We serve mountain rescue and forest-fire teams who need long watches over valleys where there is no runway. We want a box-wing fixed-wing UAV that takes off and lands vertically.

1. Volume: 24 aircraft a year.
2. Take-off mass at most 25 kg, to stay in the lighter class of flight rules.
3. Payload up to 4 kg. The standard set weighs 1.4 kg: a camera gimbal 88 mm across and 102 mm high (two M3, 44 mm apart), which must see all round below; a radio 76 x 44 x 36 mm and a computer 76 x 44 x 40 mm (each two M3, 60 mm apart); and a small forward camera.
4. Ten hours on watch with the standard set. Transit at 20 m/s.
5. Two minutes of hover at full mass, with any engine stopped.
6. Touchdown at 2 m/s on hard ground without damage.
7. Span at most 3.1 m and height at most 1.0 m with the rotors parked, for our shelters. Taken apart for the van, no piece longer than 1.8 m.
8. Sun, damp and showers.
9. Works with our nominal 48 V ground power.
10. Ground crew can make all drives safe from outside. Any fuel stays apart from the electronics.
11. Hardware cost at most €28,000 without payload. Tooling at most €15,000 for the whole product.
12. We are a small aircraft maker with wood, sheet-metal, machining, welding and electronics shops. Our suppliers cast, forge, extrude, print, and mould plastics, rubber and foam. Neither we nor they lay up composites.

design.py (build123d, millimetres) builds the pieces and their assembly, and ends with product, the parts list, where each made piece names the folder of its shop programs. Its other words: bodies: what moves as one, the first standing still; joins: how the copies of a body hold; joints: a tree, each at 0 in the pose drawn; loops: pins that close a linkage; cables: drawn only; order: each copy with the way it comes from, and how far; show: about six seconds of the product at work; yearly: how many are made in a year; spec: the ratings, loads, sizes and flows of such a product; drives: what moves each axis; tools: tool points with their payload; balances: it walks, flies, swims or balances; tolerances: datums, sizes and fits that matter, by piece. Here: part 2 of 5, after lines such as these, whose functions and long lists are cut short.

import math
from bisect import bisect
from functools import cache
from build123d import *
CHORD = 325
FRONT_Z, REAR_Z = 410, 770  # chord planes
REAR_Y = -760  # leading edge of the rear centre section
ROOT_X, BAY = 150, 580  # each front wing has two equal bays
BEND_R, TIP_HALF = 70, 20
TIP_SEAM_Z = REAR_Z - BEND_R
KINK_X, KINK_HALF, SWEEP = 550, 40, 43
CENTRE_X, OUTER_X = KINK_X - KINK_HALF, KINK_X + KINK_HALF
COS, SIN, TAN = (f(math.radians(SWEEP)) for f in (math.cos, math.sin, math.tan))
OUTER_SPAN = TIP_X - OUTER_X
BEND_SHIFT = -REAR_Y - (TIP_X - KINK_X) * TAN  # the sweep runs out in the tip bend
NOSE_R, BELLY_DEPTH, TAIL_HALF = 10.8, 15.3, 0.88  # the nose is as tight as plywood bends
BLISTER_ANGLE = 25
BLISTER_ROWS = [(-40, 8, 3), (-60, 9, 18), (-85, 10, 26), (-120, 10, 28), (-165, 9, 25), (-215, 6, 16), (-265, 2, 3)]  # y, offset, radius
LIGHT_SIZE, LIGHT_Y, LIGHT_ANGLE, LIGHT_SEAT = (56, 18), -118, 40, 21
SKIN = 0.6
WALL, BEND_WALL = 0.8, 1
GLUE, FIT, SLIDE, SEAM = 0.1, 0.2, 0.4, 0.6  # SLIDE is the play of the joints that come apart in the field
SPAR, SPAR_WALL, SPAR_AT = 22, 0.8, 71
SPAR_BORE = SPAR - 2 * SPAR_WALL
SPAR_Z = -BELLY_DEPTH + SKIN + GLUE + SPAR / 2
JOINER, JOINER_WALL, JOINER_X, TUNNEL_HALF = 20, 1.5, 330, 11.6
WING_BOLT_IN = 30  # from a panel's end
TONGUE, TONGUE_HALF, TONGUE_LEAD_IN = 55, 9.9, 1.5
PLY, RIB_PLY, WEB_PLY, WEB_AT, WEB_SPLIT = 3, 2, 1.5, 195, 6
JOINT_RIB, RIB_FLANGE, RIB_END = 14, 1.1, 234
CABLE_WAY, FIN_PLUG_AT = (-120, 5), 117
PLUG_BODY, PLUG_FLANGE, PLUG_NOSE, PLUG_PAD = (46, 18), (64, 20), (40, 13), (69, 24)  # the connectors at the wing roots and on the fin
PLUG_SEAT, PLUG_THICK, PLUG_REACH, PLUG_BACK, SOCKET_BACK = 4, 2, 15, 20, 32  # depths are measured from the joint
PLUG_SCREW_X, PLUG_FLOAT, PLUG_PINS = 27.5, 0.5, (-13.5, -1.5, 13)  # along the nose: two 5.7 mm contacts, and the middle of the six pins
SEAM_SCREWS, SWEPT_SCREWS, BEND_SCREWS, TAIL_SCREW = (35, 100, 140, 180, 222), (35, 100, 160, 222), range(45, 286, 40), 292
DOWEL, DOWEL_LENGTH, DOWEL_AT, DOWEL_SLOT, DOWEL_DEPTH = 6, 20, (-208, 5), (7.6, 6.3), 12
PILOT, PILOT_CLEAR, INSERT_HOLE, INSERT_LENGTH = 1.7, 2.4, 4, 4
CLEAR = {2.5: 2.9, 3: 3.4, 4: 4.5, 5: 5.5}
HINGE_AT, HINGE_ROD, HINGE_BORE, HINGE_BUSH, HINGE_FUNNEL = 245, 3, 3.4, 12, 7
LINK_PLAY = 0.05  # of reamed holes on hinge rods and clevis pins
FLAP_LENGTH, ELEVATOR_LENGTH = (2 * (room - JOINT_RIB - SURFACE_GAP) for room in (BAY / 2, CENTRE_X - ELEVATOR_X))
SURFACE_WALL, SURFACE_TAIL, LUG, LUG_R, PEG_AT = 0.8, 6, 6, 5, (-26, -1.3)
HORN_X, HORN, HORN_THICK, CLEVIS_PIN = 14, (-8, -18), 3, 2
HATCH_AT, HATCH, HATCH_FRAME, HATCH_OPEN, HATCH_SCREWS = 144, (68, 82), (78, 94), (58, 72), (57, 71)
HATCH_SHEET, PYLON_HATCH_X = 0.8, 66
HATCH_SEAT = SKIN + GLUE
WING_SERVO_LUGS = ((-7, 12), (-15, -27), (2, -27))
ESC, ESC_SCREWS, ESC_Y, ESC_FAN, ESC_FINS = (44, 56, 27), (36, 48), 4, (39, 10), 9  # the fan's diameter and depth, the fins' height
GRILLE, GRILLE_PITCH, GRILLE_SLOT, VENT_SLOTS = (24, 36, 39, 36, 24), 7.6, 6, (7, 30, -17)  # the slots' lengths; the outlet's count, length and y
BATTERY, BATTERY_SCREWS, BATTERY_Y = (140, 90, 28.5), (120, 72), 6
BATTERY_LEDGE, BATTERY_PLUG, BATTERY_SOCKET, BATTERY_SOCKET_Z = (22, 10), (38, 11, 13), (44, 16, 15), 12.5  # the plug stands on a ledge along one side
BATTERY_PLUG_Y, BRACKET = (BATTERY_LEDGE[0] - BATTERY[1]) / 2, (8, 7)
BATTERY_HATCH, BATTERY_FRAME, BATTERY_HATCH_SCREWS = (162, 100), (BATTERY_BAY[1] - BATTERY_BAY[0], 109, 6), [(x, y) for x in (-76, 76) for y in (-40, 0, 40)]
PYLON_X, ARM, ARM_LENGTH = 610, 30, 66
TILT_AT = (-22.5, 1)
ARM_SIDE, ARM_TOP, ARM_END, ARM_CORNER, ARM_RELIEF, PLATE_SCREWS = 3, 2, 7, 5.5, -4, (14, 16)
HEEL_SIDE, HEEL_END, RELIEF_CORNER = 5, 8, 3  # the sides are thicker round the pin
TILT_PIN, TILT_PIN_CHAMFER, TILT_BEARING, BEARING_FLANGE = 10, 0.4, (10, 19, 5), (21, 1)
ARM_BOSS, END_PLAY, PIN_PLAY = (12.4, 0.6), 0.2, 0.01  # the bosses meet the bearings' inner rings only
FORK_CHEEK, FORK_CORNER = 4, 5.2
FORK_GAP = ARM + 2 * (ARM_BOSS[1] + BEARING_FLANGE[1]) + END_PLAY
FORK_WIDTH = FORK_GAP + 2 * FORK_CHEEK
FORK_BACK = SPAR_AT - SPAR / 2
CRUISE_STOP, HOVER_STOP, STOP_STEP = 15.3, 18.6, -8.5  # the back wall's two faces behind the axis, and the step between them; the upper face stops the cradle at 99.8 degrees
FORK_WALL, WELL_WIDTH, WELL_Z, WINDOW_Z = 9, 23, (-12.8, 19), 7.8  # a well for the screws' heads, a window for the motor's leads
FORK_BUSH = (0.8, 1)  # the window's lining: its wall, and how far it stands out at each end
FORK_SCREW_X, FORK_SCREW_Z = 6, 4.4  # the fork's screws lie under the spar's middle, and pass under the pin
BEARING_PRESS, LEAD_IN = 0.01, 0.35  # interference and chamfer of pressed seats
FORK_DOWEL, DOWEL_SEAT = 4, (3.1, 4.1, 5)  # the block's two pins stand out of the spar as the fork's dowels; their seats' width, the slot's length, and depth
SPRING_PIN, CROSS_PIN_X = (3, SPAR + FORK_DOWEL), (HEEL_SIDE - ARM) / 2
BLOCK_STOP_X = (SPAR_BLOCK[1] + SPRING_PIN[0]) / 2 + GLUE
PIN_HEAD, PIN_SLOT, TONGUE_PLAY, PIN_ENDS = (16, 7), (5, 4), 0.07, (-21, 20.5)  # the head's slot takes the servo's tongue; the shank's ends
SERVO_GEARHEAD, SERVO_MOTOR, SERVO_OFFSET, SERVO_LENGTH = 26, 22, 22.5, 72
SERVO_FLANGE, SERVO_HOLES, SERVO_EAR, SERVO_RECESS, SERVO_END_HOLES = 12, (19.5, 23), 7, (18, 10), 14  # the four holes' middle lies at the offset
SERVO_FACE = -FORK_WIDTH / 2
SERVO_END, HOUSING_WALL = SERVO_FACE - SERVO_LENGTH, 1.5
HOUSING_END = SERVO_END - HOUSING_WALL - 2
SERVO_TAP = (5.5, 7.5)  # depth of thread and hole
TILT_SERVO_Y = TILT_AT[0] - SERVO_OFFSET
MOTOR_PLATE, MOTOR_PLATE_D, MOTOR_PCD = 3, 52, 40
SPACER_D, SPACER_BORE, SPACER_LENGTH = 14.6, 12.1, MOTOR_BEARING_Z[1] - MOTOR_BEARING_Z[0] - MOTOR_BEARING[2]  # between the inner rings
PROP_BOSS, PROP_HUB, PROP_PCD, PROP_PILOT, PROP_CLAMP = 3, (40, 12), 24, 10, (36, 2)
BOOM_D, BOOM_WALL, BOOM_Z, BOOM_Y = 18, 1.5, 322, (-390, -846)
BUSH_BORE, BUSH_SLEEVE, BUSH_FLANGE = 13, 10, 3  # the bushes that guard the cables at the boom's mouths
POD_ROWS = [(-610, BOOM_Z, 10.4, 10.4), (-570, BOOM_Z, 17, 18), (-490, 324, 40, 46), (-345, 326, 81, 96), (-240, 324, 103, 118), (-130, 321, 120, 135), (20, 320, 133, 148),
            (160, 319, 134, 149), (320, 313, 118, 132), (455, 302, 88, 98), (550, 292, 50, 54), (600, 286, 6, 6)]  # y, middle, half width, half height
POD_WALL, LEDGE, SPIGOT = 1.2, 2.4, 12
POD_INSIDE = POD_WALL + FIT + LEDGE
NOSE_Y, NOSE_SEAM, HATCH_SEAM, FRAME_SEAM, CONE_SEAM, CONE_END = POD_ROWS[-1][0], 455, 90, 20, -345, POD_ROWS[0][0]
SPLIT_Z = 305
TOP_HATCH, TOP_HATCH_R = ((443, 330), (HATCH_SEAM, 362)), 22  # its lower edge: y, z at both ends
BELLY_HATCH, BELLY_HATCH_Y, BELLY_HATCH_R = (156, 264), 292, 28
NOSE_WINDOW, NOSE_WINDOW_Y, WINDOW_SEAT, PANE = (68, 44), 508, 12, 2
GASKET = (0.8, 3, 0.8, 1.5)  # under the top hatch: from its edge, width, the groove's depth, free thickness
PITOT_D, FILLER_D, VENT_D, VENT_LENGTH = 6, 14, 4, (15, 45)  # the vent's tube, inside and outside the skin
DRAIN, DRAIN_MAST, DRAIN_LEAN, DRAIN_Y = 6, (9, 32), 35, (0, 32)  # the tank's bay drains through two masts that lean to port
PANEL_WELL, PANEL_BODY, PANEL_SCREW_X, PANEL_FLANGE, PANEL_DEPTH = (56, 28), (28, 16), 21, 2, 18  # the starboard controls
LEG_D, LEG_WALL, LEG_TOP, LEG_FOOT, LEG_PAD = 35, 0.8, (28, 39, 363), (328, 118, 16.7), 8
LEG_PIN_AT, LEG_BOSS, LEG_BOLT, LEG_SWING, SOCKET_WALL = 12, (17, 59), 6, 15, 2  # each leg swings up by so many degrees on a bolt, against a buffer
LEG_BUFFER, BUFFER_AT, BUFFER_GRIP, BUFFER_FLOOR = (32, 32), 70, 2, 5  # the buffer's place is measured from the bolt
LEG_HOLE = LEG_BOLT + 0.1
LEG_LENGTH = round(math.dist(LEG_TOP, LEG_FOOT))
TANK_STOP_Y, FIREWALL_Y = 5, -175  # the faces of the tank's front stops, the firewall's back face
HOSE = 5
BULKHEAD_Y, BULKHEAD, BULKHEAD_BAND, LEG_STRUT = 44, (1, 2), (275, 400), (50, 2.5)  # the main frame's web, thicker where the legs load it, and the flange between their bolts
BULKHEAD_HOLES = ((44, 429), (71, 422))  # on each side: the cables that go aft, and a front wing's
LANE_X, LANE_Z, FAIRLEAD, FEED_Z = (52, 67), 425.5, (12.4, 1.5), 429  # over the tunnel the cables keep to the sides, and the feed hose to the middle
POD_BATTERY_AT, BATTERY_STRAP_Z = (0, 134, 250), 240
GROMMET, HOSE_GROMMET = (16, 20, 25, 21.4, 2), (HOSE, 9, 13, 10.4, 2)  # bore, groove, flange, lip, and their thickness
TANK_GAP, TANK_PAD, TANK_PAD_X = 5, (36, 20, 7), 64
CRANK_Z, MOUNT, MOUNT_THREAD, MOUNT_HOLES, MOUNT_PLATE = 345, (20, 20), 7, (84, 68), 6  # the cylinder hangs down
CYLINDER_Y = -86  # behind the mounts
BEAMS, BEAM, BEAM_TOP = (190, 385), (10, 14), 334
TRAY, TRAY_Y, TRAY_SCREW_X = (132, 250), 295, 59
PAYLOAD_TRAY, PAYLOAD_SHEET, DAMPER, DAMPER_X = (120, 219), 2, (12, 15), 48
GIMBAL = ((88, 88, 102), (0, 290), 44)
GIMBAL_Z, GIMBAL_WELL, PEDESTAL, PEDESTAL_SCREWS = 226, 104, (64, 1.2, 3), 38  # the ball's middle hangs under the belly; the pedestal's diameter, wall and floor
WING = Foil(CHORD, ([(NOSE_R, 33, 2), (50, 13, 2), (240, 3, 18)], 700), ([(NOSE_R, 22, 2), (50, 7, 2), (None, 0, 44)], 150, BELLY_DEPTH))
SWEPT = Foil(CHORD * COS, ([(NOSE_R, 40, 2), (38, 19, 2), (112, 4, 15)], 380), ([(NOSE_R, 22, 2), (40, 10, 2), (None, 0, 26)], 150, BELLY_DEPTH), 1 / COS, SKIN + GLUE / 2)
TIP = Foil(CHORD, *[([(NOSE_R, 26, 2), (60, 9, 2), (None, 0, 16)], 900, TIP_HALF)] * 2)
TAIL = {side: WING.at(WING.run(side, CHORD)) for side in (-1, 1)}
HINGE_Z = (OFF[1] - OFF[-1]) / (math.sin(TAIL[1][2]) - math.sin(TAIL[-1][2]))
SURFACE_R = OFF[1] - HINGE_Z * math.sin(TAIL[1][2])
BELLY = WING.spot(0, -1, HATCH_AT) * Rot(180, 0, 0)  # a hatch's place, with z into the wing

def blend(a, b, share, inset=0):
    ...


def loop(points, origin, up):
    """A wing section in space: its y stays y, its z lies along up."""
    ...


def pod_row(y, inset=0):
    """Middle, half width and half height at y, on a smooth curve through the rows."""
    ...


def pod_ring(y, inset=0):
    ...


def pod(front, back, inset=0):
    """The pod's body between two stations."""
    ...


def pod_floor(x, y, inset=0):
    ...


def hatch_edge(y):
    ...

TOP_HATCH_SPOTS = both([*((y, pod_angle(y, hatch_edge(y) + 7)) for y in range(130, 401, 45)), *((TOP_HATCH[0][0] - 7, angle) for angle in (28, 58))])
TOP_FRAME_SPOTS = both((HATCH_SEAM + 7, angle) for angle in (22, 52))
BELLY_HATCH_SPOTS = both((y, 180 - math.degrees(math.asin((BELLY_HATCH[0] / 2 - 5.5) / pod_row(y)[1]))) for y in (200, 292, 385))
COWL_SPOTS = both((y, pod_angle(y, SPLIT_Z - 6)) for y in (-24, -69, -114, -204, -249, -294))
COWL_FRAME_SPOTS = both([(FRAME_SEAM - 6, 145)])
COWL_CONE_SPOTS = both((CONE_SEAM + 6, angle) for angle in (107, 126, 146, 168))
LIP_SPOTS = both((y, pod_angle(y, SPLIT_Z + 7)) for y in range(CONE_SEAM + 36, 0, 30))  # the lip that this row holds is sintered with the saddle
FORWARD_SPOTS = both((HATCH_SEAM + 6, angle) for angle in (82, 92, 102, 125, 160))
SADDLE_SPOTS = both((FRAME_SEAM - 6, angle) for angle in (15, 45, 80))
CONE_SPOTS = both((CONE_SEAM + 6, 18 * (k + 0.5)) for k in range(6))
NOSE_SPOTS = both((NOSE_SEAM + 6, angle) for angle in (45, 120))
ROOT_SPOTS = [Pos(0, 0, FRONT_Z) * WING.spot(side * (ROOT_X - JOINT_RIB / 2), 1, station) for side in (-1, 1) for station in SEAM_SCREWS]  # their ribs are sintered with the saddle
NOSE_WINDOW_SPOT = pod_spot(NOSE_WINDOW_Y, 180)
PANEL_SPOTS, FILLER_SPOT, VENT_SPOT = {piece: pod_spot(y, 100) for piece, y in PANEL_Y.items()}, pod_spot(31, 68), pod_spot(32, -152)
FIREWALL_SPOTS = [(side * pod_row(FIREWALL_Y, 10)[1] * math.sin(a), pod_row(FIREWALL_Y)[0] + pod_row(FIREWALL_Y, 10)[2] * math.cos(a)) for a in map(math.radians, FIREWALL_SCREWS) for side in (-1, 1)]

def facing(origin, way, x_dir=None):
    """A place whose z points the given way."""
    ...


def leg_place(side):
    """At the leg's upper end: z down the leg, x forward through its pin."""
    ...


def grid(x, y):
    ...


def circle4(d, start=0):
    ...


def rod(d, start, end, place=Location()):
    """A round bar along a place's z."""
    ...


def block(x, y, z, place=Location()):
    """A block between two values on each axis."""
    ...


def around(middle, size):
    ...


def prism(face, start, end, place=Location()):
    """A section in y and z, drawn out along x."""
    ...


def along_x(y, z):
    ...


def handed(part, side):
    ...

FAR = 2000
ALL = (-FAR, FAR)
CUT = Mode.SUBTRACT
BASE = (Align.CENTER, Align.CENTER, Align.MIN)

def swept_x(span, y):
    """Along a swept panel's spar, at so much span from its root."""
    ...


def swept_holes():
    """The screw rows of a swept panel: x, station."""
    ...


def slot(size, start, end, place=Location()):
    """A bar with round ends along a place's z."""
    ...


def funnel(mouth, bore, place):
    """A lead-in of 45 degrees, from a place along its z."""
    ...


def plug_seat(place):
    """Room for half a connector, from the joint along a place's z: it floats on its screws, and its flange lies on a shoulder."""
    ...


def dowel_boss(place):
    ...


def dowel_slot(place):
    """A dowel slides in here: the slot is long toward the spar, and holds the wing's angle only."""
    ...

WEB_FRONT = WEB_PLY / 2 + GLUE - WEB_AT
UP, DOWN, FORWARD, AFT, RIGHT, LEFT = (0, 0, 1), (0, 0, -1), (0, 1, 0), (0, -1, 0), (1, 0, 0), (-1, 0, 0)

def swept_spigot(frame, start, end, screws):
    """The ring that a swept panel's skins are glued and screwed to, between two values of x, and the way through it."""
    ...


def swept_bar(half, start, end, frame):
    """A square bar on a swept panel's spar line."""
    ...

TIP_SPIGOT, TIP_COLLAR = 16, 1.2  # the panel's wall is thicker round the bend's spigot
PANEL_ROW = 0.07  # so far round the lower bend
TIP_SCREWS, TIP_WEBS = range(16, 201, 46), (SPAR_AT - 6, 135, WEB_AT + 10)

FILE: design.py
def tip_spots(side):
    """The screws of the seam between tip panel and tip bend, on the inner face; from the chord line at the seam."""
    return [Pos(0, 0, -TIP_SPIGOT / 2) * Rot(0, -90 * side, 0) * TIP.spot(0, 1, station) for station in TIP_SCREWS]


def bend_section(share, inset=0):
    """The tip bend's section so far round it: its points, origin and up."""
    up = (math.sin(share * math.pi / 2), 0, math.cos(share * math.pi / 2))
    return blend(SWEPT, TIP, share, inset), (BEND_R * up[0], -BEND_SHIFT * (1 - share) ** 2, BEND_R * (up[2] - 1)), up


def bend_spot(share, face, station, side=1):
    """A place on the tip bend, with z outward."""

    def point(share, station):
        _, origin, up = bend_section(share)
        mix = share * share * (3 - 2 * share)
        high = (1 - mix) * SWEPT.height(face, station * COS) + mix * TIP.height(face, station)
        x, y, z = Vector(origin) + Vector(0, -station, 0) + Vector(up) * high
        return Vector(side * x, y, z)

    along = point(share + 0.01, station) - point(share - 0.01, station)
    return Plane(point(share, station), x_dir=along, z_dir=along.cross(point(share, station - 1) - point(share, station + 1)) * face * side).location


def bend_spots(side):
    """The screw rows on the bend's side of its two seams; the ribs that they hold are sintered with the bend"""
    return [*(bend_spot(0.06, 1, station, side) for station in BEND_SCREWS), *(bend_spot(0.91, -1, station, side) for station in TIP_SCREWS)]


@cache
def tip_bend():
    """The upper corner of the ring. Its origin lies on the rear wing's chord plane at the tip joint, at y = 0."""
    frame = Pos(-OUTER_SPAN, REAR_Y + KINK_HALF * TAN) * Rot(0, 0, SWEEP)

    def body(start, end, inset):
        return Solid.make_loft([loop(*bend_section(start + (end - start) * k / 8, inset)) for k in range(9)])

    seam = Pos(BEND_R, 0, -BEND_R)
    ring, way = swept_spigot(frame, -JOINT_RIB, 0, swept_holes()[4:])
    root = swept_x(OUTER_SPAN, -SPAR_AT * COS)
    post = block((root - 40, root + 34), around(-SPAR_AT * COS, 2 * TONGUE_HALF), (-FAR, SPAR_Z + TONGUE_HALF), frame)
    stay = block((root - 10, root + 34), around(-SPAR_AT * COS, 2), ALL, frame)
    spots = [seam * spot for spot in tip_spots(1)]
    with BuildPart() as part:
        add(body(0, 1, 0))
        add(ring)
        add(prism(TIP.face(TIP_COLLAR + 0.25, CHORD - 28), 0, TIP_SPIGOT, seam * Rot(0, 90, 0)))
        add(body(0.025, 0.98, BEND_WALL).cut(post, stay), mode=CUT)
        add(way.cut(post & block((0, FAR), ALL, ALL)), mode=CUT)
        add(prism(TIP.face(TIP_COLLAR + 1.5, CHORD - 50), -4, TIP_SPIGOT, seam * Rot(0, 90, 0)), mode=CUT)
        add(swept_bar(SPAR / 2 + FIT, root - 80, root + 20, frame) & block((-FAR, 0), ALL, ALL), mode=CUT)
        add(swept_bar(SPAR_BORE / 2 - GLUE, root - TONGUE - 10, root + 20, frame) & block((-FAR, 1), ALL, ALL))
        add(swept_bar(TONGUE_HALF - 2.5, root - TONGUE - 11, root + 36, frame), mode=CUT)
        add([*(rod(8, -6, -1.8, spot) for spot in spots), *(rod(5, -6, -0.5, spot) for spot in bend_spots(1))])
        add([*(rod(INSERT_HOLE, -7, 0, spot) for spot in spots), *(rod(PILOT, -7, 1, spot) for spot in bend_spots(1))], mode=CUT)
        add([rod(PILOT, -8, 0, frame * SWEPT.spot(x, 1, station)) for x, station in swept_holes()[4:]], mode=CUT)
    return part.part


def make_right_tip_bend():
    return tip_bend()


def make_left_tip_bend():
    return handed(tip_bend(), -1)


def blister_place(side):
    """On the lower bend's chord line, with z outward."""
    return Pos(0, 0, BEND_R) * Rot(0, side * (180 - BLISTER_ANGLE), 0) * Pos(0, 0, BEND_R)


def light_place(side):
    return blister_place(side) * Pos(0, LIGHT_Y, BLISTER_ROWS[3][1]) * Rot(0, -side * LIGHT_ANGLE, 0) * Pos(0, 0, LIGHT_SEAT) * Rot(0, 0, 90)


def panel_spots(side):
    """The screw row on the tip panel's side of its lower seam; the rib that it holds is sintered with the panel"""
    turn = 90 * PANEL_ROW
    mix = PANEL_ROW ** 2 * (3 - 2 * PANEL_ROW)
    section = Pos(0, 0, BEND_R) * Rot(0, -side * turn, 0) * Pos(0, 0, -BEND_R)
    return [section * Pos(0, 0, mix * (TIP.height(1, station) - WING.height(1, station))) * WING.spot(0, 1, station) for station in (*SEAM_SCREWS, TAIL_SCREW)]


@cache
def tip_panel():
    """The lower corner and the upright of the ring. Its origin is the front wing's leading edge at the tip joint."""
    top = TIP_SEAM_Z - FRONT_Z

    def body(start, inset):
        shares = [start + (1 - start) * k / 6 for k in range(7)]
        turns = [(-math.sin(share * math.pi / 2), 0, math.cos(share * math.pi / 2)) for share in shares]
        bend = [loop(blend(WING, TIP, share, inset), (-BEND_R * up[0], 0, BEND_R * (1 - up[2])), up) for share, up in zip(shares, turns)]
        return Solid.make_loft(bend + [loop(blend(WING, TIP, 1, inset), (BEND_R, 0, BEND_R + (top + inset - BEND_R) * k / 10), LEFT) for k in range(1, 11)])

    def blister(inset):
        return Solid.make_loft([Wire([Edge.make_circle(r - inset, Plane((0, y, out), x_dir=DOWN, z_dir=FORWARD))]) for y, out, r in BLISTER_ROWS]).moved(blister_place(1))

    webs = [block(ALL, around(-station, WALL), (-FAR, top - TIP_SPIGOT - 1)) for station in TIP_WEBS]
    collar = block(ALL, ALL, (top - TIP_SPIGOT - 1, FAR)).cut(prism(TIP.face(TIP_COLLAR, CHORD - 24), -FAR, FAR, Pos(BEND_R, 0, top) * Rot(0, 90, 0)))
    bosses = [block((0, 22), around(-SPAR_AT, 2 * TONGUE_HALF), (-FAR, SPAR_Z + TONGUE_HALF)), dowel_boss(along_x(*DOWEL_AT))]
    tongue = block((-TONGUE, 1), around(-SPAR_AT, 2 * TONGUE_HALF), around(SPAR_Z, 2 * TONGUE_HALF))
    seat = slot((LIGHT_SIZE[0] + 4, LIGHT_SIZE[1] + 4), -2, 20, light_place(1))
    with BuildPart() as part:
        add(body(0, 0))
        add(blister(0))
        add(body(0.02, WALL).cut(*webs, *bosses).cut(collar), mode=CUT)
        add(blister(WALL + 0.2).cut(seat), mode=CUT)
        add(slot((LIGHT_SIZE[0] + 2 * FIT, LIGHT_SIZE[1] + 2 * FIT), 0, 20, light_place(1)), mode=CUT)
        add(slot((LIGHT_SIZE[0] - 6, LIGHT_SIZE[1] - 6), -8, 1, light_place(1)), mode=CUT)
        add(tongue.chamfer(TONGUE_LEAD_IN, None, tongue.faces().sort_by(Axis.X)[0].edges()))
        add(block((-TONGUE, 23), around(-SPAR_AT, 12), (SPAR_Z - 3, SPAR_Z + 7.5)), mode=CUT)
        add(rod(INSERT_HOLE, -TONGUE_HALF, 0, Pos(-WING_BOLT_IN, -SPAR_AT, SPAR_Z)), mode=CUT)
        add([dowel_slot(along_x(*DOWEL_AT)), rod(16, -1, 4, along_x(*CABLE_WAY))], mode=CUT)
        add([rod(5, -6, -0.5, spot) for spot in panel_spots(1)])
        add([*(rod(CLEAR[3], -3, 1, Pos(BEND_R, 0, top) * spot) for spot in tip_spots(1)), *(rod(PILOT, -7, 1, spot) for spot in panel_spots(1))], mode=CUT)
    return part.part


def make_right_tip_panel():
    return tip_panel()


def make_left_tip_panel():
    return handed(tip_panel(), -1)


# ================================================================ control surfaces
def surface_face(inset):
    """The section of a flap, aileron or elevator about its hinge."""
    radius, short = SURFACE_R - inset, SURFACE_TAIL * bool(inset)
    nose = {side: (radius * math.cos(TAIL[side][2]), radius * math.sin(TAIL[side][2])) for side in (-1, 1)}
    tail = {side: Vector(WING.at(WING.run(side, CHORD - short), inset)[:2]) + Vector(HINGE_AT, -HINGE_Z) for side in (-1, 1)}
    return Face(Wire([Edge.make_three_point_arc(nose[-1], (radius, 0), nose[1]), Edge.make_line(nose[1], tail[1]), Edge.make_line(tail[1], tail[-1]), Edge.make_line(tail[-1], nose[-1])]))


HINGE_GAP = LUG / 2 + 0.4


def surface_half(length, side):
    """From the middle hinge toward +x (with the horn) or -x. The bush beside the lug and the horn's hole are reamed; a funnel in each web leads the rod."""
    first, cells, web, axis = HINGE_GAP + 2, 3, 1.2, along_x(0, 0)
    pitch = (length / 2 - first - 0.8) / cells
    bush, lead = HINGE_GAP + HINGE_BUSH, (HINGE_FUNNEL - HINGE_BORE) / 2
    guides = [(first + k * pitch - web / 2 - lead - 0.5, first + k * pitch - web / 2 + lead + 0.5) for k in range(1, cells)] + [(length / 2 - 2 * lead - 1, length / 2)]
    with BuildPart() as part:
        add(prism(surface_face(0), GLUE / 2, length / 2))
        add([prism(surface_face(SURFACE_WALL), first + k * pitch, first + (k + 1) * pitch - web) for k in range(cells)], mode=CUT)
        if side > 0:  # a rib under the horn
            add(prism(surface_face(0), *around(HORN_X, HORN_THICK + 1)))
        add([rod(HINGE_FUNNEL + 1.6, *ends, axis) for ends in ((HINGE_GAP, bush + lead), *guides)])
        add(block((0, HINGE_GAP), (-LUG_R - 2, FAR), ALL), mode=CUT)
        add([rod(HINGE_ROD + LINK_PLAY, 0, bush + 1, axis), rod(HINGE_BORE, bush + lead + 1, length, axis), rod(DOWEL + FIT, 0, length, along_x(*PEG_AT))], mode=CUT)
        add([funnel(HINGE_FUNNEL, HINGE_BORE, facing((x, 0, 0), way)) for ends in guides for x, way in zip(ends, (RIGHT, LEFT))], mode=CUT)
        add([funnel(HINGE_ROD + 1.5, HINGE_ROD, facing((HINGE_GAP, 0, 0), RIGHT)), funnel(HINGE_FUNNEL, HINGE_ROD, facing((bush + lead, 0, 0), LEFT))], mode=CUT)
        if side > 0:
            with BuildSketch(Plane.YZ.offset(HORN_X)):
                Polygon((HORN[0], 1.2 - SURFACE_R), (-32, 3 - SURFACE_R), (HORN[0] - 2, HORN[1] - 2), (HORN[0] + 3, HORN[1] + 1), align=None)
                with Locations(HORN):
                    Circle(3.4)
                    Circle((CLEVIS_PIN + LINK_PLAY) / 2, mode=CUT)
            extrude(amount=HORN_THICK / 2, both=True)
    return handed(part.part, side)


def make_flap_horn_half():
    return surface_half(FLAP_LENGTH, 1)


def make_flap_plain_half():
    return surface_half(FLAP_LENGTH, -1)


def make_elevator_horn_half():
    return surface_half(ELEVATOR_LENGTH, 1)


def make_elevator_plain_half():
    return surface_half(ELEVATOR_LENGTH, -1)


def make_hinge_lug():
    """Glued behind the rear spar; its origin is on the hinge."""
    foot = HINGE_AT - WEB_AT - WEB_PLY / 2 - GLUE
    with BuildPart() as part:
        with BuildSketch(Plane.YZ):
            Polygon((0, -LUG_R), (14, -LUG_R), (foot, -10), (foot, 13), (14, LUG_R), (0, LUG_R), align=None)
            Circle(LUG_R)
            Circle((HINGE_ROD + LINK_PLAY) / 2, mode=CUT)
            with Locations((foot - 13, 1)):
                Circle(5, mode=CUT)
        extrude(amount=LUG / 2, both=True)
        add(block((-12, 12), (foot - 2, foot), (-10, 13)))
        add([funnel(HINGE_ROD + 1.5, HINGE_ROD, facing((side * LUG / 2, 0, 0), (-side, 0, 0))) for side in (-1, 1)], mode=CUT)
    return part.part


HINGE_TUBE = 0.5
FRONT_ROD, REAR_ROD = 2 * BAY - 1, 2 * CENTRE_X - 1


def round_tube(d, wall, start, end):
    with BuildPart() as part:
        with BuildSketch(Plane.XY.offset(start)):
            Circle(d / 2)
            Circle(d / 2 - wall, mode=CUT)
        extrude(amount=end - start)
    return part.part


def make_front_hinge_rod():
    return round_tube(HINGE_ROD, HINGE_TUBE, *around(0, FRONT_ROD))


def make_rear_hinge_rod():
    return round_tube(HINGE_ROD, HINGE_TUBE, *around(0, REAR_ROD))


def make_hatch_frame():
    """Glued inside a lower skin."""
    with BuildPart() as part:
        with BuildSketch(Plane.XY.offset(HATCH_SEAT)):
            RectangleRounded(*HATCH_FRAME, 8)
            RectangleRounded(*HATCH_OPEN, 3, mode=CUT)
        extrude(amount=1.4)
        with Locations([(x, y, HATCH_SEAT) for x, y in grid(*HATCH_SCREWS)]):
            Cylinder(3.5, 4.6, align=BASE)
            Cylinder(PILOT / 2, 4.6, align=BASE, mode=CUT)
    return part.part


def hatch(size, holes, slots=()):
    """Holes are x, y and diameter; slots x, y, width and length."""
    with BuildPart() as part:
        with BuildSketch(Plane.XY.offset(HATCH_SEAT - HATCH_SHEET)):
            RectangleRounded(*size, 5)
            for x, y, d in holes:
                with Locations((x, y)):
                    Circle(d / 2, mode=CUT)
            for x, y, width, length in slots:
                with Locations((x, y)):
                    RectangleRounded(width, length, 2, mode=CUT)
        extrude(amount=HATCH_SHEET)
    return part.part


def box_screws(box):
    _, (x, y), pitch = box
    return [(x - pitch / 2, y), (x + pitch / 2, y)]


HATCH_HOLES = [(x, y, PILOT_CLEAR) for x, y in grid(*HATCH_SCREWS)]


def make_vent_hatch():
    """Lets the controller's cooling air out, and gives the way to a regulator or to the junction."""
    count, length, y = VENT_SLOTS
    slots = [((k - (count - 1) / 2) * (GRILLE_PITCH - 0.6), y, GRILLE_SLOT - 0.6, length) for k in range(count)]
    return hatch(HATCH, HATCH_HOLES, slots)


def make_servo_hatch():
    return hatch(HATCH, HATCH_HOLES + [(x, y, CLEAR[2.5]) for x, y in WING_SERVO_LUGS], [(HORN_X, -2, 5, 26)])


def make_controller_hatch():
    """The motor controller's fan draws its air through the grille."""
    slots = [((k - (len(GRILLE) - 1) / 2) * GRILLE_PITCH, ESC_Y, GRILLE_SLOT, length) for k, length in enumerate(GRILLE)]
    return hatch(HATCH, HATCH_HOLES + [(x, y + ESC_Y, CLEAR[3]) for x, y in grid(*ESC_SCREWS)], slots)


def make_battery_hatch():
    """The battery is screwed to it, and plugs itself in as the hatch is shut."""
    return hatch(BATTERY_HATCH, [(x, y, CLEAR[3]) for x, y in BATTERY_HATCH_SCREWS + grid(*BATTERY_SCREWS)])


BRACKET_Z = BATTERY_SOCKET_Z + PLUG_THICK
BRACKET_Y = -BATTERY[1] / 2 - 2
BATTERY_SOCKET_SCREWS = [(side * PLUG_SCREW_X, BATTERY_PLUG_Y) for side in (-1, 1)]


def socket_brackets(end, battery):
    """Two arms that reach over a battery's ledge and take its socket's screws; their posts run to a height in the battery's frame."""
    (wide, high), brackets = BRACKET, []
    for x, y in BATTERY_SOCKET_SCREWS:
        arm = block(around(x, wide), (y + wide / 2, BRACKET_Y - wide), (BRACKET_Z, BRACKET_Z + high))
        post = block(around(x, wide), (BRACKET_Y, BRACKET_Y - wide - 3 * (end < BRACKET_Z)), (BRACKET_Z + high, end))
        brackets.append((arm + post).cut(rod(PILOT, BRACKET_Z, BRACKET_Z + high, Pos(x, y))).moved(battery))
    return brackets


def make_battery_frame():
    """Glued inside the lower skin, to the rib at each end, and by the posts of the socket's brackets to the web."""
    length, width, high = BATTERY_FRAME
    with BuildPart() as part:
        with BuildSketch(Plane.XY.offset(HATCH_SEAT)):
            RectangleRounded(length, width, 3)
        extrude(amount=high)
        with BuildSketch(Plane.XY.offset(HATCH_SEAT + 1.2)):
            RectangleRounded(length - 3, width - 3, 2)
        extrude(amount=high, mode=CUT)
        with Locations([(x + math.copysign(2, x), y, HATCH_SEAT) for x, y in BATTERY_HATCH_SCREWS]):
            Box(13, 9, high, align=BASE)
        with BuildSketch():
            RectangleRounded(BATTERY[0] + 2, BATTERY[1] + 2, 4)
            with Locations(BATTERY_HATCH_SCREWS):
                Circle(INSERT_HOLE / 2)
        extrude(amount=2 * high, mode=CUT)
        add(socket_brackets(0, Pos(0, 0, HATCH_SEAT)))
        add(prism(WING.face(SKIN + GLUE / 2) & Face.make_rect(-2 * WEB_FRONT, FAR), -length, length, (BELLY * Pos(0, BATTERY_Y)).inverse()), mode=Mode.INTERSECT)
    return part.part


# ================================================================ tilt unit
def mouths(part):
    """The edges where bores meet flat faces."""
    return [edge for edge in part.edges().filter_by(GeomType.CIRCLE) if edge.is_closed]


def fork_outline():
    with BuildSketch() as outline:
        add(WING.face(0, SPAR_AT))
        with Locations((-FORK_BACK, 0)):
            Rectangle(SPAR, 60, align=(Align.MAX, Align.CENTER), mode=CUT)
    return outline.face()


SERVO_EARS = [(TILT_SERVO_Y + y, TILT_AT[1] + z) for y, z in grid(*SERVO_HOLES)]
SERVO_END_SCREWS = [(TILT_AT[0], TILT_AT[1] + side * SERVO_END_HOLES / 2) for side in (-1, 1)]


def make_tilt_fork():
    """Flush with the wing's nose; its origin is the leading edge. The back wall stops the cradle at both ends. A hole and a slot in its back take the spar's two pins, which bear the rotor's twist."""
    y, z = TILT_AT
    low, high = WELL_Z
    seat, seat_length, seat_depth = DOWEL_SEAT
    with BuildPart() as part:
        with BuildSketch(Plane.YZ):
            add(fork_outline())
            with Locations(TILT_AT):
                Circle((TILT_BEARING[1] - BEARING_PRESS) / 2, mode=CUT)
        extrude(amount=FORK_WIDTH / 2, both=True)
        with BuildSketch(Plane.XZ.offset(-y + CRUISE_STOP)):
            Rectangle(FORK_GAP, 80)
        extrude(amount=-FORK_BACK, mode=CUT)
        chamfer([edge for edge in mouths(part.part) if abs(edge.arc_center.X) < FORK_WIDTH / 2 - 1], LEAD_IN)
        with BuildSketch(Plane.XZ.offset(-y + HOVER_STOP)):
            with Locations((0, z + STOP_STEP)):
                RectangleRounded(FORK_GAP, 60, FORK_CORNER, align=(Align.CENTER, Align.MIN))
        extrude(amount=CRUISE_STOP - HOVER_STOP, mode=CUT)
        with BuildSketch(Plane.XZ.offset(FORK_BACK - FORK_WALL)):
            with Locations((0, (low + high) / 2)):
                RectangleRounded(WELL_WIDTH, high - low, FORK_CORNER)
        extrude(amount=-FORK_BACK / 3, mode=CUT)
        with BuildSketch(Plane.XZ.offset(FORK_BACK)):
            with Locations((0, (WINDOW_Z + high) / 2)):
                RectangleRounded(WELL_WIDTH, high - WINDOW_Z, FORK_CORNER)
            with Locations([(x, SPAR_Z - FORK_SCREW_Z) for x in (-FORK_SCREW_X, FORK_SCREW_X)]):
                Circle(CLEAR[4] / 2)
        extrude(amount=-FORK_WALL, mode=CUT)
        with BuildSketch(Plane.XZ.offset(FORK_BACK)):
            with Locations((BLOCK_STOP_X, SPAR_Z)):
                Circle(seat / 2)
            with Locations((-BLOCK_STOP_X, SPAR_Z)):
                SlotOverall(seat_length, seat)
        extrude(amount=-seat_depth, mode=CUT)
        chamfer(part.faces().sort_by(Axis.Y)[0].inner_wires().edges().filter_by(lambda edge: abs(edge.center().X) > WELL_WIDTH / 2 + 1), LEAD_IN)
        for d, depth in zip((3, 2.5), (SERVO_TAP[0], SERVO_TAP[1] - 0.7)):  # for the servo's screws
            add([rod(d, 0, depth, facing((-FORK_WIDTH / 2, *ear), RIGHT)) for ear in SERVO_EARS], mode=CUT)
    return part.part


def make_fork_bush():
    """Glued in the fork's window, it keeps the motor's leads off the metal's edges."""
    (wall, out), high = FORK_BUSH, WELL_Z[1] - WINDOW_Z
    with BuildPart() as part:
        with BuildSketch(Plane.XZ.offset(FORK_BACK + out)):
            with Locations((0, WINDOW_Z + high / 2)):
                for inset, mode in ((GLUE, Mode.ADD), (GLUE + wall, CUT)):
                    RectangleRounded(WELL_WIDTH - 2 * inset, high - 2 * inset, FORK_CORNER - inset, mode=mode)
        extrude(amount=-FORK_WALL - 2 * out)
        fillet([edge for face in part.faces().filter_by(Plane.XZ) for edge in face.inner_wires()[0].edges()], wall / 2)
    return part.part


def make_servo_housing():
    """The wing's nose beside the fork. It slides over the servo, and is screwed to its end."""
    wall = (SERVO_END - HOUSING_WALL, SERVO_END)
    with BuildPart() as part:
        add(prism(fork_outline(), HOUSING_END, SERVO_FACE - FIT))
        add(prism(WING.face(WALL, SPAR_AT), HOUSING_END, 0).cut(block(wall, ALL, ALL), block((wall[0], 0), (WALL - FORK_BACK, -FAR), ALL)), mode=CUT)
        add([rod(SERVO_MOTOR - 4, *wall, along_x(TILT_SERVO_Y, TILT_AT[1] + 3)), *(rod(CLEAR[3], *wall, along_x(*spot)) for spot in SERVO_END_SCREWS)], mode=CUT)
    return part.part


def cradle_outline():
    with BuildSketch() as outline:
        with Locations((-ARM / 2, 0)):
            Rectangle(ARM / 2 + ARM_LENGTH, ARM, align=(Align.MIN, Align.CENTER))
        fillet(outline.vertices().group_by(Axis.X)[0].sort_by(Axis.Y)[-1], ARM / 2)
    return outline.face()


def make_tilt_cradle():
    """The square pylon, about its tilt axis; open below for the motor's leads. A spring pin in its left side locks it to the tilt pin."""
    half = ARM / 2
    with BuildPart() as part:
        with BuildSketch(Plane.YZ):
            add(cradle_outline())
        extrude(amount=half, both=True)
        with BuildSketch(Plane.YZ):
            Circle(ARM_BOSS[0] / 2)
        extrude(amount=half + ARM_BOSS[1], both=True)
        add(rod(TILT_PIN, -ARM, ARM, along_x(0, 0)), mode=CUT)
        chamfer([edge for edge in mouths(part.part) if edge.radius < TILT_PIN / 2 + 0.1], LEAD_IN)
        with BuildSketch(Plane.XY.offset(-half)):
            with Locations((0, ARM_LENGTH - ARM_END)):
                RectangleRounded(ARM - 2 * ARM_SIDE, ARM_LENGTH - ARM_END - HEEL_END, ARM_CORNER, align=(Align.CENTER, Align.MAX))
            Rectangle(ARM - 2 * HEEL_SIDE, 2 * ARM)
        extrude(amount=ARM - ARM_TOP, mode=CUT)
        with BuildSketch():
            with Locations((0, ARM_RELIEF)):  # takes the top wall's feather edge off
                RectangleRounded(ARM - 2 * HEEL_SIDE, ARM, RELIEF_CORNER, align=(Align.CENTER, Align.MAX))
        extrude(amount=half, mode=CUT)
        add([rod(SPRING_PIN[0], -half, half, Pos(CROSS_PIN_X, 0)), *(rod(3, -ARM_END - 3, 0, facing((x, ARM_LENGTH, z), FORWARD)) for x, z in grid(*PLATE_SCREWS))], mode=CUT)
    return part.part


def make_tilt_pin():
    """The servo turns it by the slot in its head; head and spring pin keep it in."""
    start, end = PIN_ENDS
    with BuildPart() as part:
        add([rod(TILT_PIN - PIN_PLAY, start, end), rod(PIN_HEAD[0], start - PIN_HEAD[1], start)])
        chamfer(part.edges().sort_by(Axis.Z)[-1], TILT_PIN_CHAMFER)
        add(block(ALL, around(0, PIN_SLOT[0]), (-FAR, start - PIN_HEAD[1] + PIN_SLOT[1])), mode=CUT)
        add(rod(SPRING_PIN[0], -TILT_PIN, TILT_PIN, facing((0, 0, CROSS_PIN_X), FORWARD)), mode=CUT)
    return part.part


def make_bearing_spacer():
    """The shaft's screw clamps washer, inner rings and spacer against the bell's collar, at 2 N m (2 kN, ten times the thrust), so that none of its pull passes through the balls.
    Each spacer is ground to 0.02 more than its stator measures between the shoulders."""
    with BuildPart() as part:
        Cylinder(SPACER_D / 2, SPACER_LENGTH, align=BASE)
        Hole(SPACER_BORE / 2)
    return part.part


SINK_D = 6.8  # for ISO 10642 M3

def make_motor_plate():
    with BuildPart() as part:
        Cylinder(MOTOR_PLATE_D / 2, MOTOR_PLATE, align=BASE)
        with Locations(circle4(MOTOR_PCD)):
            Hole(CLEAR[4] / 2)
        with Locations([(x, y, MOTOR_PLATE) for x, y in grid(*PLATE_SCREWS)]):
            CounterSinkHole(CLEAR[3] / 2, SINK_D / 2, counter_sink_angle=90)
    return part.part


def make_propeller_clamp():
    with BuildPart() as part:
        Cylinder(PROP_CLAMP[0] / 2, PROP_CLAMP[1], align=BASE)
        Hole(PROP_PILOT / 2)
        with Locations(circle4(PROP_PCD, 45)):
            Hole(CLEAR[4] / 2)
    return part.part


LAP = POD_WALL + FIT  # a spigot or ledge lies so deep under the surface
INSERT_TOP, SEAT = LAP + 0.3, 0.15
CONE_STEP = 2  # the tail cone's spigot is straight, so its screws lie deeper


def sunk(spots, depth):
    return [spot * Pos(0, 0, -depth) for spot in spots]


def bosses(spots):
    return [rod(8, -INSERT_TOP - INSERT_LENGTH - 2, -LAP - 0.7, spot) for spot in spots]


def insert_holes(spots):
    return [rod(INSERT_HOLE, -INSERT_TOP - INSERT_LENGTH - 3, 0, spot) for spot in spots]


PILOT_DEPTH = 7


def pilot_bosses(spots):
    """Give the seams' tapping screws two diameters of nylon."""
    return [rod(6, -PILOT_DEPTH, -LAP - 0.7, spot) for spot in spots]


def holes(spots, d):
    return [rod(d, -PILOT_DEPTH - 1, 1, spot) for spot in spots]


def seats(spots, d=CLEAR[3], flat=6.2):
    """Holes for screws, each with a flat for its head."""
    return [rod(d, -POD_INSIDE - 2, 0, spot) + rod(flat, -SEAT, 1, spot) for spot in spots]


def slab(front, back):
    return block(ALL, (front, back), ALL)


HOOP, TOP_HOOPS, COWL_HOOPS = (2, 7), (195, 335), (-65, -155)  # width and depth, stations


def hoops(stations, within):
    """Ribs round the inside of a shell."""
    return [(slab(*around(y, HOOP[0])) & within).cut(pod(y + 10, y - 10, HOOP[1])) for y in stations]


def window_boss(spot, size):
    return slot((size[0] + 3, size[1] + 3), -WINDOW_SEAT - 1.6, 20, spot)


def window_cuts(spot, size, d):
    return [slot((size[0] + 2 * FIT, size[1] + 2 * FIT), -WINDOW_SEAT, 20, spot), rod(d, -WINDOW_SEAT - 3, 0, spot)]


def top_opening(grow):
    """The top hatch's outline from the side, drawn across the pod."""
    (front, low), back = TOP_HATCH[0], HATCH_SEAM - 30
    with BuildSketch() as outline:
        Polygon((back, hatch_edge(back) - grow), (front + grow, low - grow), (front + grow, 600), (back, 600), align=None)
        fillet(outline.vertices().sort_by_distance((front, low))[0], TOP_HATCH_R + grow)
    return prism(outline.face(), -200, 200)


def gasket_band():
    """The gasket's outline from the side."""
    outer, inner = (top_opening(-edge) & slab(FAR, HATCH_SEAM + SEAM + edge) for edge in (GASKET[0], GASKET[0] + GASKET[1]))
    return outer.cut(inner)


def gasket_groove():
    return gasket_band().cut(pod(NOSE_SEAM + 2, HATCH_SEAM - 2, LAP + GASKET[2]))


def make_hatch_gasket():
    """Self-adhesive foam tape round the top hatch's ledge, drawn at its free thickness."""
    with BuildPart() as part:
        add(gasket_groove())
        add(pod(NOSE_SEAM + 1, HATCH_SEAM - 1, LAP + GASKET[2] - GASKET[3]), mode=Mode.INTERSECT)
    return part.part


def cone_sleeve(inset, back=0):
    """The tail cone's spigot, or the room for it."""
    return Solid.extrude(Face(pod_ring(CONE_SEAM, inset)).translate((0, -back, 0)), (0, SPIGOT + 2 * back, 0))


def belly_opening(grow):
    with BuildPart() as part:
        with BuildSketch():
            with Locations((0, BELLY_HATCH_Y)):
                RectangleRounded(BELLY_HATCH[0] + 2 * grow, BELLY_HATCH[1] + 2 * grow, BELLY_HATCH_R + grow)
        extrude(amount=290)
    return part.part.solid()


NOSE_LENS = 22


def make_nose():
    with BuildPart() as part:
        add(pod(NOSE_Y, NOSE_SEAM + SEAM))
        add(pod(NOSE_Y - 6, NOSE_SEAM, POD_WALL).cut(window_boss(NOSE_WINDOW_SPOT, NOSE_WINDOW)), mode=CUT)
        add(window_cuts(NOSE_WINDOW_SPOT, NOSE_WINDOW, NOSE_LENS), mode=CUT)
        add([rod(PITOT_D + FIT, -1, 10, facing((0, NOSE_Y, POD_ROWS[-1][1]), AFT)), *holes(NOSE_SPOTS, PILOT_CLEAR)], mode=CUT)
    return part.part


PANEL_SCREWS = [spot * Pos(side * PANEL_SCREW_X, 0, -WINDOW_SEAT) for spot in PANEL_SPOTS.values() for side in (-1, 1)]


def make_forward_shell():
    """The payload and avionics bay, with a ledge round each hatch, two cross beams and a well for each control."""
    front, back = NOSE_SEAM + 1, HATCH_SEAM - 1
    beams = [block(ALL, around(y, BEAM[0]), (BEAM_TOP - BEAM[1], BEAM_TOP)) for y in BEAMS]
    clear = slab(NOSE_SEAM - 2, HATCH_SEAM + SPIGOT + 1)
    lining = [(opening(4) & clear).cut(pod(front + 1, back - 1, POD_INSIDE)) for opening in (top_opening, belly_opening)]
    recesses = [opening(SEAM / 2).cut(pod(front, back, LAP)) for opening in (top_opening, belly_opening)]
    spots, wells = TOP_HATCH_SPOTS + BELLY_HATCH_SPOTS, PANEL_SPOTS.values()
    with BuildPart() as part:
        add(pod(NOSE_SEAM, HATCH_SEAM + SEAM))
        add(pod(NOSE_SEAM - 3, back, POD_WALL).cut(*lining).cut(*beams, *(window_boss(spot, PANEL_WELL) for spot in wells)), mode=CUT)
        add([*recesses, top_opening(-12), belly_opening(-11)], mode=CUT)
        add(gasket_groove(), mode=CUT)
        add(pod(NOSE_SEAM + SPIGOT, NOSE_SEAM, LAP))
        add(pod(NOSE_SEAM + SPIGOT + 1, NOSE_SEAM - 5, POD_INSIDE + 0.1), mode=CUT)
        add([*bosses(spots), *pilot_bosses(NOSE_SPOTS), *(rod(8, -6, -1, spot) for spot in PANEL_SCREWS)])
        add([window_cuts(spot, PANEL_WELL, 1)[0] for spot in wells], mode=CUT)
        add([slot((PANEL_BODY[0] + 2 * FIT, PANEL_BODY[1] + 2 * FIT), -WINDOW_SEAT - 3, 0, spot) for spot in wells] + [rod(INSERT_HOLE, -7, 0, spot) for spot in PANEL_SCREWS], mode=CUT)
        add([*insert_holes(spots), *holes(NOSE_SPOTS, PILOT), *holes(FORWARD_SPOTS, PILOT_CLEAR)], mode=CUT)
        add([rod(INSERT_HOLE, BEAM_TOP - BEAM[1], BEAM_TOP, Pos(side * x, y)) for y in BEAMS for x in (TRAY_SCREW_X, DAMPER_X) for side in (-1, 1)], mode=CUT)
    return part.part


def make_top_hatch():
    with BuildPart() as part:
        add(pod(NOSE_SEAM, HATCH_SEAM + SEAM))
        add(pod(NOSE_SEAM + 1, HATCH_SEAM, POD_WALL).cut(*hoops(TOP_HOOPS, top_opening(-18))), mode=CUT)
        add(top_opening(-SEAM / 2), mode=Mode.INTERSECT)
        add(seats(TOP_HATCH_SPOTS + TOP_FRAME_SPOTS), mode=CUT)
    return part.part


def make_belly_hatch():
    """The gimbal's ball hangs out through its collar"""
    well = Pos(*GIMBAL[1])
    with BuildPart() as part:
        add(pod(NOSE_SEAM, HATCH_SEAM + SEAM))
        add(pod(NOSE_SEAM + 1, HATCH_SEAM, POD_WALL).cut(rod(GIMBAL_WELL + 2 * POD_WALL, 0, GIMBAL_Z - 26, well)), mode=CUT)
        add(belly_opening(-SEAM / 2), mode=Mode.INTERSECT)
        add([rod(GIMBAL_WELL, 0, GIMBAL_Z, well), *seats(BELLY_HATCH_SPOTS)], mode=CUT)
    return part.part


ALTIMETER, ALTIMETER_AT, SHELF = (35, 18, 21), (62, 200), 2
LEG_PINS = [leg_place(side) * Pos(0, 0, LEG_PIN_AT) * Rot(0, 90, 0) for side in (1, -1)]


POD_BATTERY = Plane(POD_BATTERY_AT, x_dir=LEFT, z_dir=AFT).location  # upright, its ledge on top
BATTERY_BACK, BATTERY_BAR = POD_BATTERY_AT[1] - BATTERY[2], 8
BULKHEAD_SPOTS = [facing((side * x, BULKHEAD_Y - PLY / 2, z), FORWARD) for side in (-1, 1) for x, z in BULKHEAD_HOLES]


def leg_room(side, grow=0):
    """What a leg sweeps as it swings up about its bolt."""
    reach = 200
    rows = [(-LEG_PIN_AT - 6 - grow, -4.5, 0.5), (0, 0, 1), (reach, 0, 1 + reach * math.tan(math.radians(LEG_SWING)))]
    with BuildPart() as part:
        for z, low, high in rows:
            with BuildSketch(Plane.XY.offset(LEG_PIN_AT + z)):
                with Locations((0, side * (low + high) / 2)):
                    SlotCenterToCenter(high - low, LEG_D + SLIDE + 2 * grow, rotation=90)
        loft(ruled=True)
    return part.part.solid().moved(leg_place(side))


def buffer_place(side):
    """On the upper side of a leg, with z toward the floor of the buffer's cup."""
    return leg_place(side) * Pos(0, 0, LEG_PIN_AT + BUFFER_AT) * Rot(-90 * side, 0, 0) * Pos(0, 0, LEG_D / 2 - BUFFER_GRIP)


def drain_place(y):
    lean = math.radians(DRAIN_LEAN)
    return facing((0, y, pod_floor(0, y, POD_WALL)), (-math.sin(lean), 0, -math.cos(lean)))


def battery_stand():
    """A shelf on two cheeks, which stand on the pod's floor against the bulkhead. The strap passes behind their front bars."""
    _, front, middle = POD_BATTERY_AT
    low, top, foot = middle - BATTERY[1] / 2, middle - BRACKET_Y, HATCH_SEAM - 2
    with BuildSketch() as cheek:
        Polygon(*((y, pod_floor(PLUG_SCREW_X, y, 0.8)) for y in (BULKHEAD_Y, foot)), (front, low - SHELF), (BATTERY_BACK, low - SHELF), (BATTERY_BACK, top - 28),
                (BATTERY_BACK - BATTERY_BAR, top - 22), (BATTERY_BACK - BATTERY_BAR, top), (BULKHEAD_Y, top), align=None)
        with Locations((BATTERY_BACK - BATTERY_BAR, low + 8)):
            RectangleRounded(BATTERY_BACK - BULKHEAD_Y - 2 * BATTERY_BAR, 52, 6, align=(Align.MAX, Align.MIN), mode=CUT)
    shelf = block(around(0, BATTERY[0] + 4), (BATTERY_BACK - 2, front), (low - SHELF, low + 8)).cut(block(around(0, BATTERY[0] + 1), (BATTERY_BACK, FAR), (low, FAR)))
    return [shelf, *(prism(cheek.face(), *around(x, SHELF)) for x, _ in BATTERY_SOCKET_SCREWS), *socket_brackets(front - foot, POD_BATTERY)]


def make_main_frame():
    """The pod's strongest ring. Its closed web is the bulkhead: it ties the legs' sockets together, and keeps all petrol out of the avionics bay.
    The web is sealed with epoxy, and its grommets are stopped with sealant round the cables."""
    front, back = HATCH_SEAM + SPIGOT, FRAME_SEAM - SPIGOT
    (y, z), (d, high), bolt_z = ALTIMETER_AT, LEG_BUFFER, LEG_PINS[0].position.Z
    web = slab(*around(BULKHEAD_Y, BULKHEAD[0])) + block(ALL, around(BULKHEAD_Y, BULKHEAD[1]), BULKHEAD_BAND)
    sockets = [leg_room(side, SOCKET_WALL) + rod(d + SLIDE + 2 * SOCKET_WALL, 0, high + BUFFER_FLOOR, buffer_place(side)) for side in (-1, 1)]
    strut = block(around(0, 2 * LEG_PINS[0].position.X), around(LEG_PINS[0].position.Y, LEG_STRUT[0]), around(bolt_z, LEG_STRUT[1]))
    shelf = block(around(0, 2 * PLUG_SCREW_X), (BULKHEAD_Y, y + ALTIMETER[1] / 2), (z, z + SHELF))
    stops = [block(around(side * TANK_PAD_X, wide), (TANK_STOP_Y, end), around(TANK_MIDDLE, tall)) for side in (-1, 1)
             for wide, tall, end in ((*TANK_PAD[:2], TANK_STOP_Y + 1.5), (TANK_PAD[0], 1.2, BULKHEAD_Y), (1.2, TANK_PAD[1], BULKHEAD_Y))]
    spots, drain = TOP_FRAME_SPOTS + COWL_FRAME_SPOTS, drain_place(DRAIN_Y[1])
    with BuildPart() as part:
        add([pod(HATCH_SEAM, FRAME_SEAM), rod(DRAIN_MAST[0], -4, DRAIN_MAST[1], drain)])
        add(pod(HATCH_SEAM - 2, FRAME_SEAM + 2, POD_WALL + 0.4).cut(web).cut(shelf).cut(*sockets), mode=CUT)
        add([pod(front, HATCH_SEAM, LAP), pod(FRAME_SEAM, back, LAP)])
        add([pod(front + 1, HATCH_SEAM - 3, POD_INSIDE), pod(FRAME_SEAM + 3, back - 1, POD_INSIDE).cut(*sockets)], mode=CUT)
        add(gasket_groove(), mode=CUT)
        add([strut, *stops, *battery_stand(), *(rod(GROMMET[2] + 1, 0, PLY, spot) for spot in BULKHEAD_SPOTS)])
        add([*bosses(spots), *pilot_bosses(FORWARD_SPOTS + SADDLE_SPOTS), *(rod(LEG_BOSS[0], *around(0, LEG_BOSS[1]), pin) for pin in LEG_PINS)])
        for size, spot in ((FILLER_D, FILLER_SPOT), (VENT_D, VENT_SPOT)):
            add(rod(size + 5, -8, -1, spot))
            add(rod(size + GLUE, -9, 1, spot), mode=CUT)
        for side in (-1, 1):
            add([leg_room(side), rod(d + SLIDE, -LEG_D / 4, high, buffer_place(side))], mode=CUT)
        add([*insert_holes(spots), *holes(FORWARD_SPOTS + SADDLE_SPOTS, PILOT), *(rod(LEG_BOLT + FIT, *around(0, LEG_BOSS[1]), pin) for pin in LEG_PINS)], mode=CUT)
        add([block(around(0, 30), around(y, 14), (0, z - 20)), rod(DRAIN, -6, DRAIN_MAST[1], drain), *(rod(GROMMET[1], 0, PLY, spot) for spot in BULKHEAD_SPOTS)], mode=CUT)
    return part.part


def wing_place(x=0):
    return Pos(x, 0, FRONT_Z)


TUNNEL = around(-SPAR_AT, 2 * TUNNEL_HALF), around(FRONT_Z + SPAR_Z, 2 * TUNNEL_HALF)


def root_place(side, y, z):
    """On a wing root's face, with z into the saddle."""
    return wing_place(side * ROOT_X) * facing((0, y, z), (-side, 0, 0))


ROOT_BLEND = 10
FAIRLEADS = [(0, FEED_Z, HOSE + SLIDE), *((side * x, LANE_Z, FAIRLEAD[0]) for side in (-1, 1) for x in LANE_X)]  # x, z, bore


def root_blend():
    """Rounds the corner between the trailing edge and the pod."""
    middle, wide, high = pod_row(-CHORD - ROOT_BLEND)
    x = wide * math.sqrt(1 - ((FRONT_Z - middle) / high) ** 2) + ROOT_BLEND
    web = block(around(0, 2 * x), (2 - CHORD, -CHORD - ROOT_BLEND), around(FRONT_Z, 2 * TAIL_HALF - GLUE))
    return web.cut(*(rod(2 * ROOT_BLEND, 0, FAR, Pos(side * x, -CHORD - ROOT_BLEND - GLUE)) for side in (-1, 1)))


def make_saddle():
    """The pod's back with the front wing's roots and the joiner's tunnel, whose eyes hold cables and feed hose apart. The firewall's frame closes the roots too."""
    front, back, sleeve_end = FRAME_SEAM - SEAM, CONE_SEAM + SEAM, CONE_SEAM + SPIGOT + SEAM
    ends = slab(FRAME_SEAM - SPIGOT - PLY - 1, CONE_SEAM)
    lip = (block(ALL, ALL, (SPLIT_Z - SPIGOT, SPLIT_Z + 3)) & ends).cut(pod(FRAME_SEAM, CONE_SEAM, POD_INSIDE))
    frame = slab(FIREWALL_Y, FIREWALL_Y - 5).cut(pod(FIREWALL_Y + 5, FIREWALL_Y - 10, 14))
    bore = JOINER + SLIDE
    with BuildPart() as part:
        add(pod(front, back))
        add(block(ALL, ALL, (0, SPLIT_Z + SEAM)).cut(pod(FRAME_SEAM, CONE_SEAM, LAP)), mode=CUT)
        add([block(ALL, ys, (0, SPLIT_Z + SEAM)) for ys in ((FRAME_SEAM, FRAME_SEAM - SPIGOT - PLY - 1), (sleeve_end + SEAM, CONE_SEAM))], mode=CUT)
        add([block(ALL, ys, (0, SPLIT_Z - SPIGOT)) for ys in ((FRAME_SEAM, FIREWALL_Y), (FIREWALL_Y - 5, CONE_SEAM))], mode=CUT)
        add([prism(WING.face(), -ROOT_X, ROOT_X, wing_place()), root_blend()])
        add(pod(FRAME_SEAM + 1, sleeve_end, POD_WALL).cut(lip).cut(frame), mode=CUT)
        add(prism(WING.face(POD_WALL, CHORD - 20), 2 - ROOT_X, ROOT_X - 2, wing_place()).cut(frame), mode=CUT)
        add(cone_sleeve(POD_WALL, 1), mode=CUT)
        add([block((-ROOT_X, ROOT_X), *TUNNEL), *bosses(COWL_SPOTS), *(rod(5, -6, -0.6, spot) for spot in LIP_SPOTS + ROOT_SPOTS)])
        with BuildSketch(upright(-SPAR_AT)):
            for x, z, d in FAIRLEADS:
                with Locations((x, z)):
                    Circle(d / 2 + FAIRLEAD[1])
                with Locations((x, TUNNEL[1][1] - 1)):
                    Rectangle(d + FAIRLEAD[1], z - TUNNEL[1][1], align=(Align.CENTER, Align.MIN))
            for x, z, d in FAIRLEADS:
                with Locations((x, z)):
                    Circle(d / 2, mode=CUT)
        extrude(amount=2, both=True)
        for side in (-1, 1):
            add([dowel_boss(root_place(side, *DOWEL_AT)), slot(PLUG_PAD, 0, PLUG_SEAT + 6, root_place(side, *CABLE_WAY))])
            add([dowel_slot(root_place(side, *DOWEL_AT)), *plug_seat(root_place(side, *CABLE_WAY))], mode=CUT)
        add(block(ALL, around(-SPAR_AT, bore), around(SPAR_Z, bore), wing_place()), mode=CUT)
        add([*insert_holes(COWL_SPOTS), *holes(LIP_SPOTS + ROOT_SPOTS, PILOT), *holes(SADDLE_SPOTS, PILOT_CLEAR), *seats(CONE_SPOTS, PILOT_CLEAR, 4.6), rod(CLEAR[5], -TUNNEL_HALF, 0, wing_place() * Pos(0, -SPAR_AT, SPAR_Z))], mode=CUT)
        add([rod(INSERT_HOLE, -1, 6, facing((x, FIREWALL_Y, z), AFT)) for x, z in FIREWALL_SPOTS], mode=CUT)
    return part.part


ENGINE_AT = Pos(0, FIREWALL_Y - MOUNT[1], CRANK_Z)
LOUVRE, LOUVRE_Z, LOUVRE_Y = (58, 10), 258, (-190, -204, -218, -232)  # in the starboard flank
AIR_DUCT, AIR_GAP, EXHAUST_X, EXHAUST_D = (60, 38), 7, 48, 13


def make_engine_cowl():
    """The pod's belly under tank and engine. Air comes in high on the starboard flank, across the pod from the tank's vent and drains; the hot air's duct and the exhaust pipe
    pass out without touching it. The aft hoop dams the tank's bay; a limber hole in the other lets a leak run forward to the drain."""
    outlet, drain = Pos(EXHAUST_X, ENGINE_AT.position.Y + CYLINDER_Y) * Rot(0, 0, 90), drain_place(DRAIN_Y[0])
    limber = rod(DRAIN, -5, 5, facing((0, COWL_HOOPS[0], pod_floor(0, COWL_HOOPS[0], POD_WALL)), AFT))
    with BuildPart() as part:
        add([pod(FRAME_SEAM - SEAM, CONE_SEAM + SEAM), rod(DRAIN_MAST[0], -4, DRAIN_MAST[1], drain)])
        add(pod(FRAME_SEAM + 1, CONE_SEAM + SPIGOT + SEAM, POD_WALL).cut(*hoops(COWL_HOOPS, block(ALL, ALL, (0, SPLIT_Z - SPIGOT - 2)).cut(limber))), mode=CUT)
        add([cone_sleeve(POD_WALL, 1), block(ALL, ALL, (SPLIT_Z, FAR))], mode=CUT)
        add([*(slot(LOUVRE, 0, 200, along_x(y, LOUVRE_Z) * Rot(0, 0, 90)) for y in LOUVRE_Y), rod(DRAIN, -6, DRAIN_MAST[1], drain)], mode=CUT)
        add([slot([size + 2 * AIR_GAP for size in AIR_DUCT], 0, SPLIT_Z - 20, outlet), *seats(COWL_SPOTS + COWL_FRAME_SPOTS + COWL_CONE_SPOTS)], mode=CUT)
    return part.part


def make_tail_cone():
    """Its spigot is bonded and screwed in the saddle. It holds the boom in its tip and in a spoked hub."""
    axis, hub = facing((0, 0, BOOM_Z), AFT), -BOOM_Y[0]
    spokes = [block(around(0, 2), ALL, (hub, hub + 16), axis * Rot(0, 0, angle)) for angle in (0, 60, 120)]
    cowl, seam = sunk(COWL_CONE_SPOTS, CONE_STEP), sunk(CONE_SPOTS, CONE_STEP)
    with BuildPart() as part:
        add(pod(CONE_SEAM, CONE_END))
        add(pod(CONE_SEAM - 2, CONE_END + 45, POD_WALL).cut(*spokes, rod(BOOM_D + 5, hub, hub + 26, axis)), mode=CUT)
        add(cone_sleeve(LAP))
        add(cone_sleeve(POD_INSIDE, 3), mode=CUT)
        add([*bosses(cowl), *pilot_bosses(seam)])
        add([rod(BOOM_D + FIT, 0, -CONE_END + 1, axis), *(rod(INSERT_HOLE, -9, 1, spot) for spot in cowl), *holes(seam, PILOT)], mode=CUT)
    return part.part


def make_boom():
    return round_tube(BOOM_D, BOOM_WALL, 0, BOOM_Y[0] - BOOM_Y[1])


def make_boom_bush():
    """Glued in each end of the boom, from z = 0 inward. Its bell mouth covers the tube's edge."""
    with BuildPart() as part:
        add([rod(BOOM_D - SLIDE, -BUSH_FLANGE, 0), rod(BOOM_D - 2 * BOOM_WALL - FIT, 0, BUSH_SLEEVE)])
        add(rod(BUSH_BORE, -BUSH_FLANGE, BUSH_SLEEVE), mode=CUT)
        fillet(part.faces().sort_by(Axis.Z)[0].inner_wires()[0].edges(), BUSH_FLANGE / 2)
    return part.part


def make_leg():
    with BuildPart() as part:
        add(round_tube(LEG_D, LEG_WALL, 0, LEG_LENGTH))
        add(rod(LEG_HOLE, -LEG_D, LEG_D, along_x(0, LEG_PIN_AT)), mode=CUT)
    return part.part
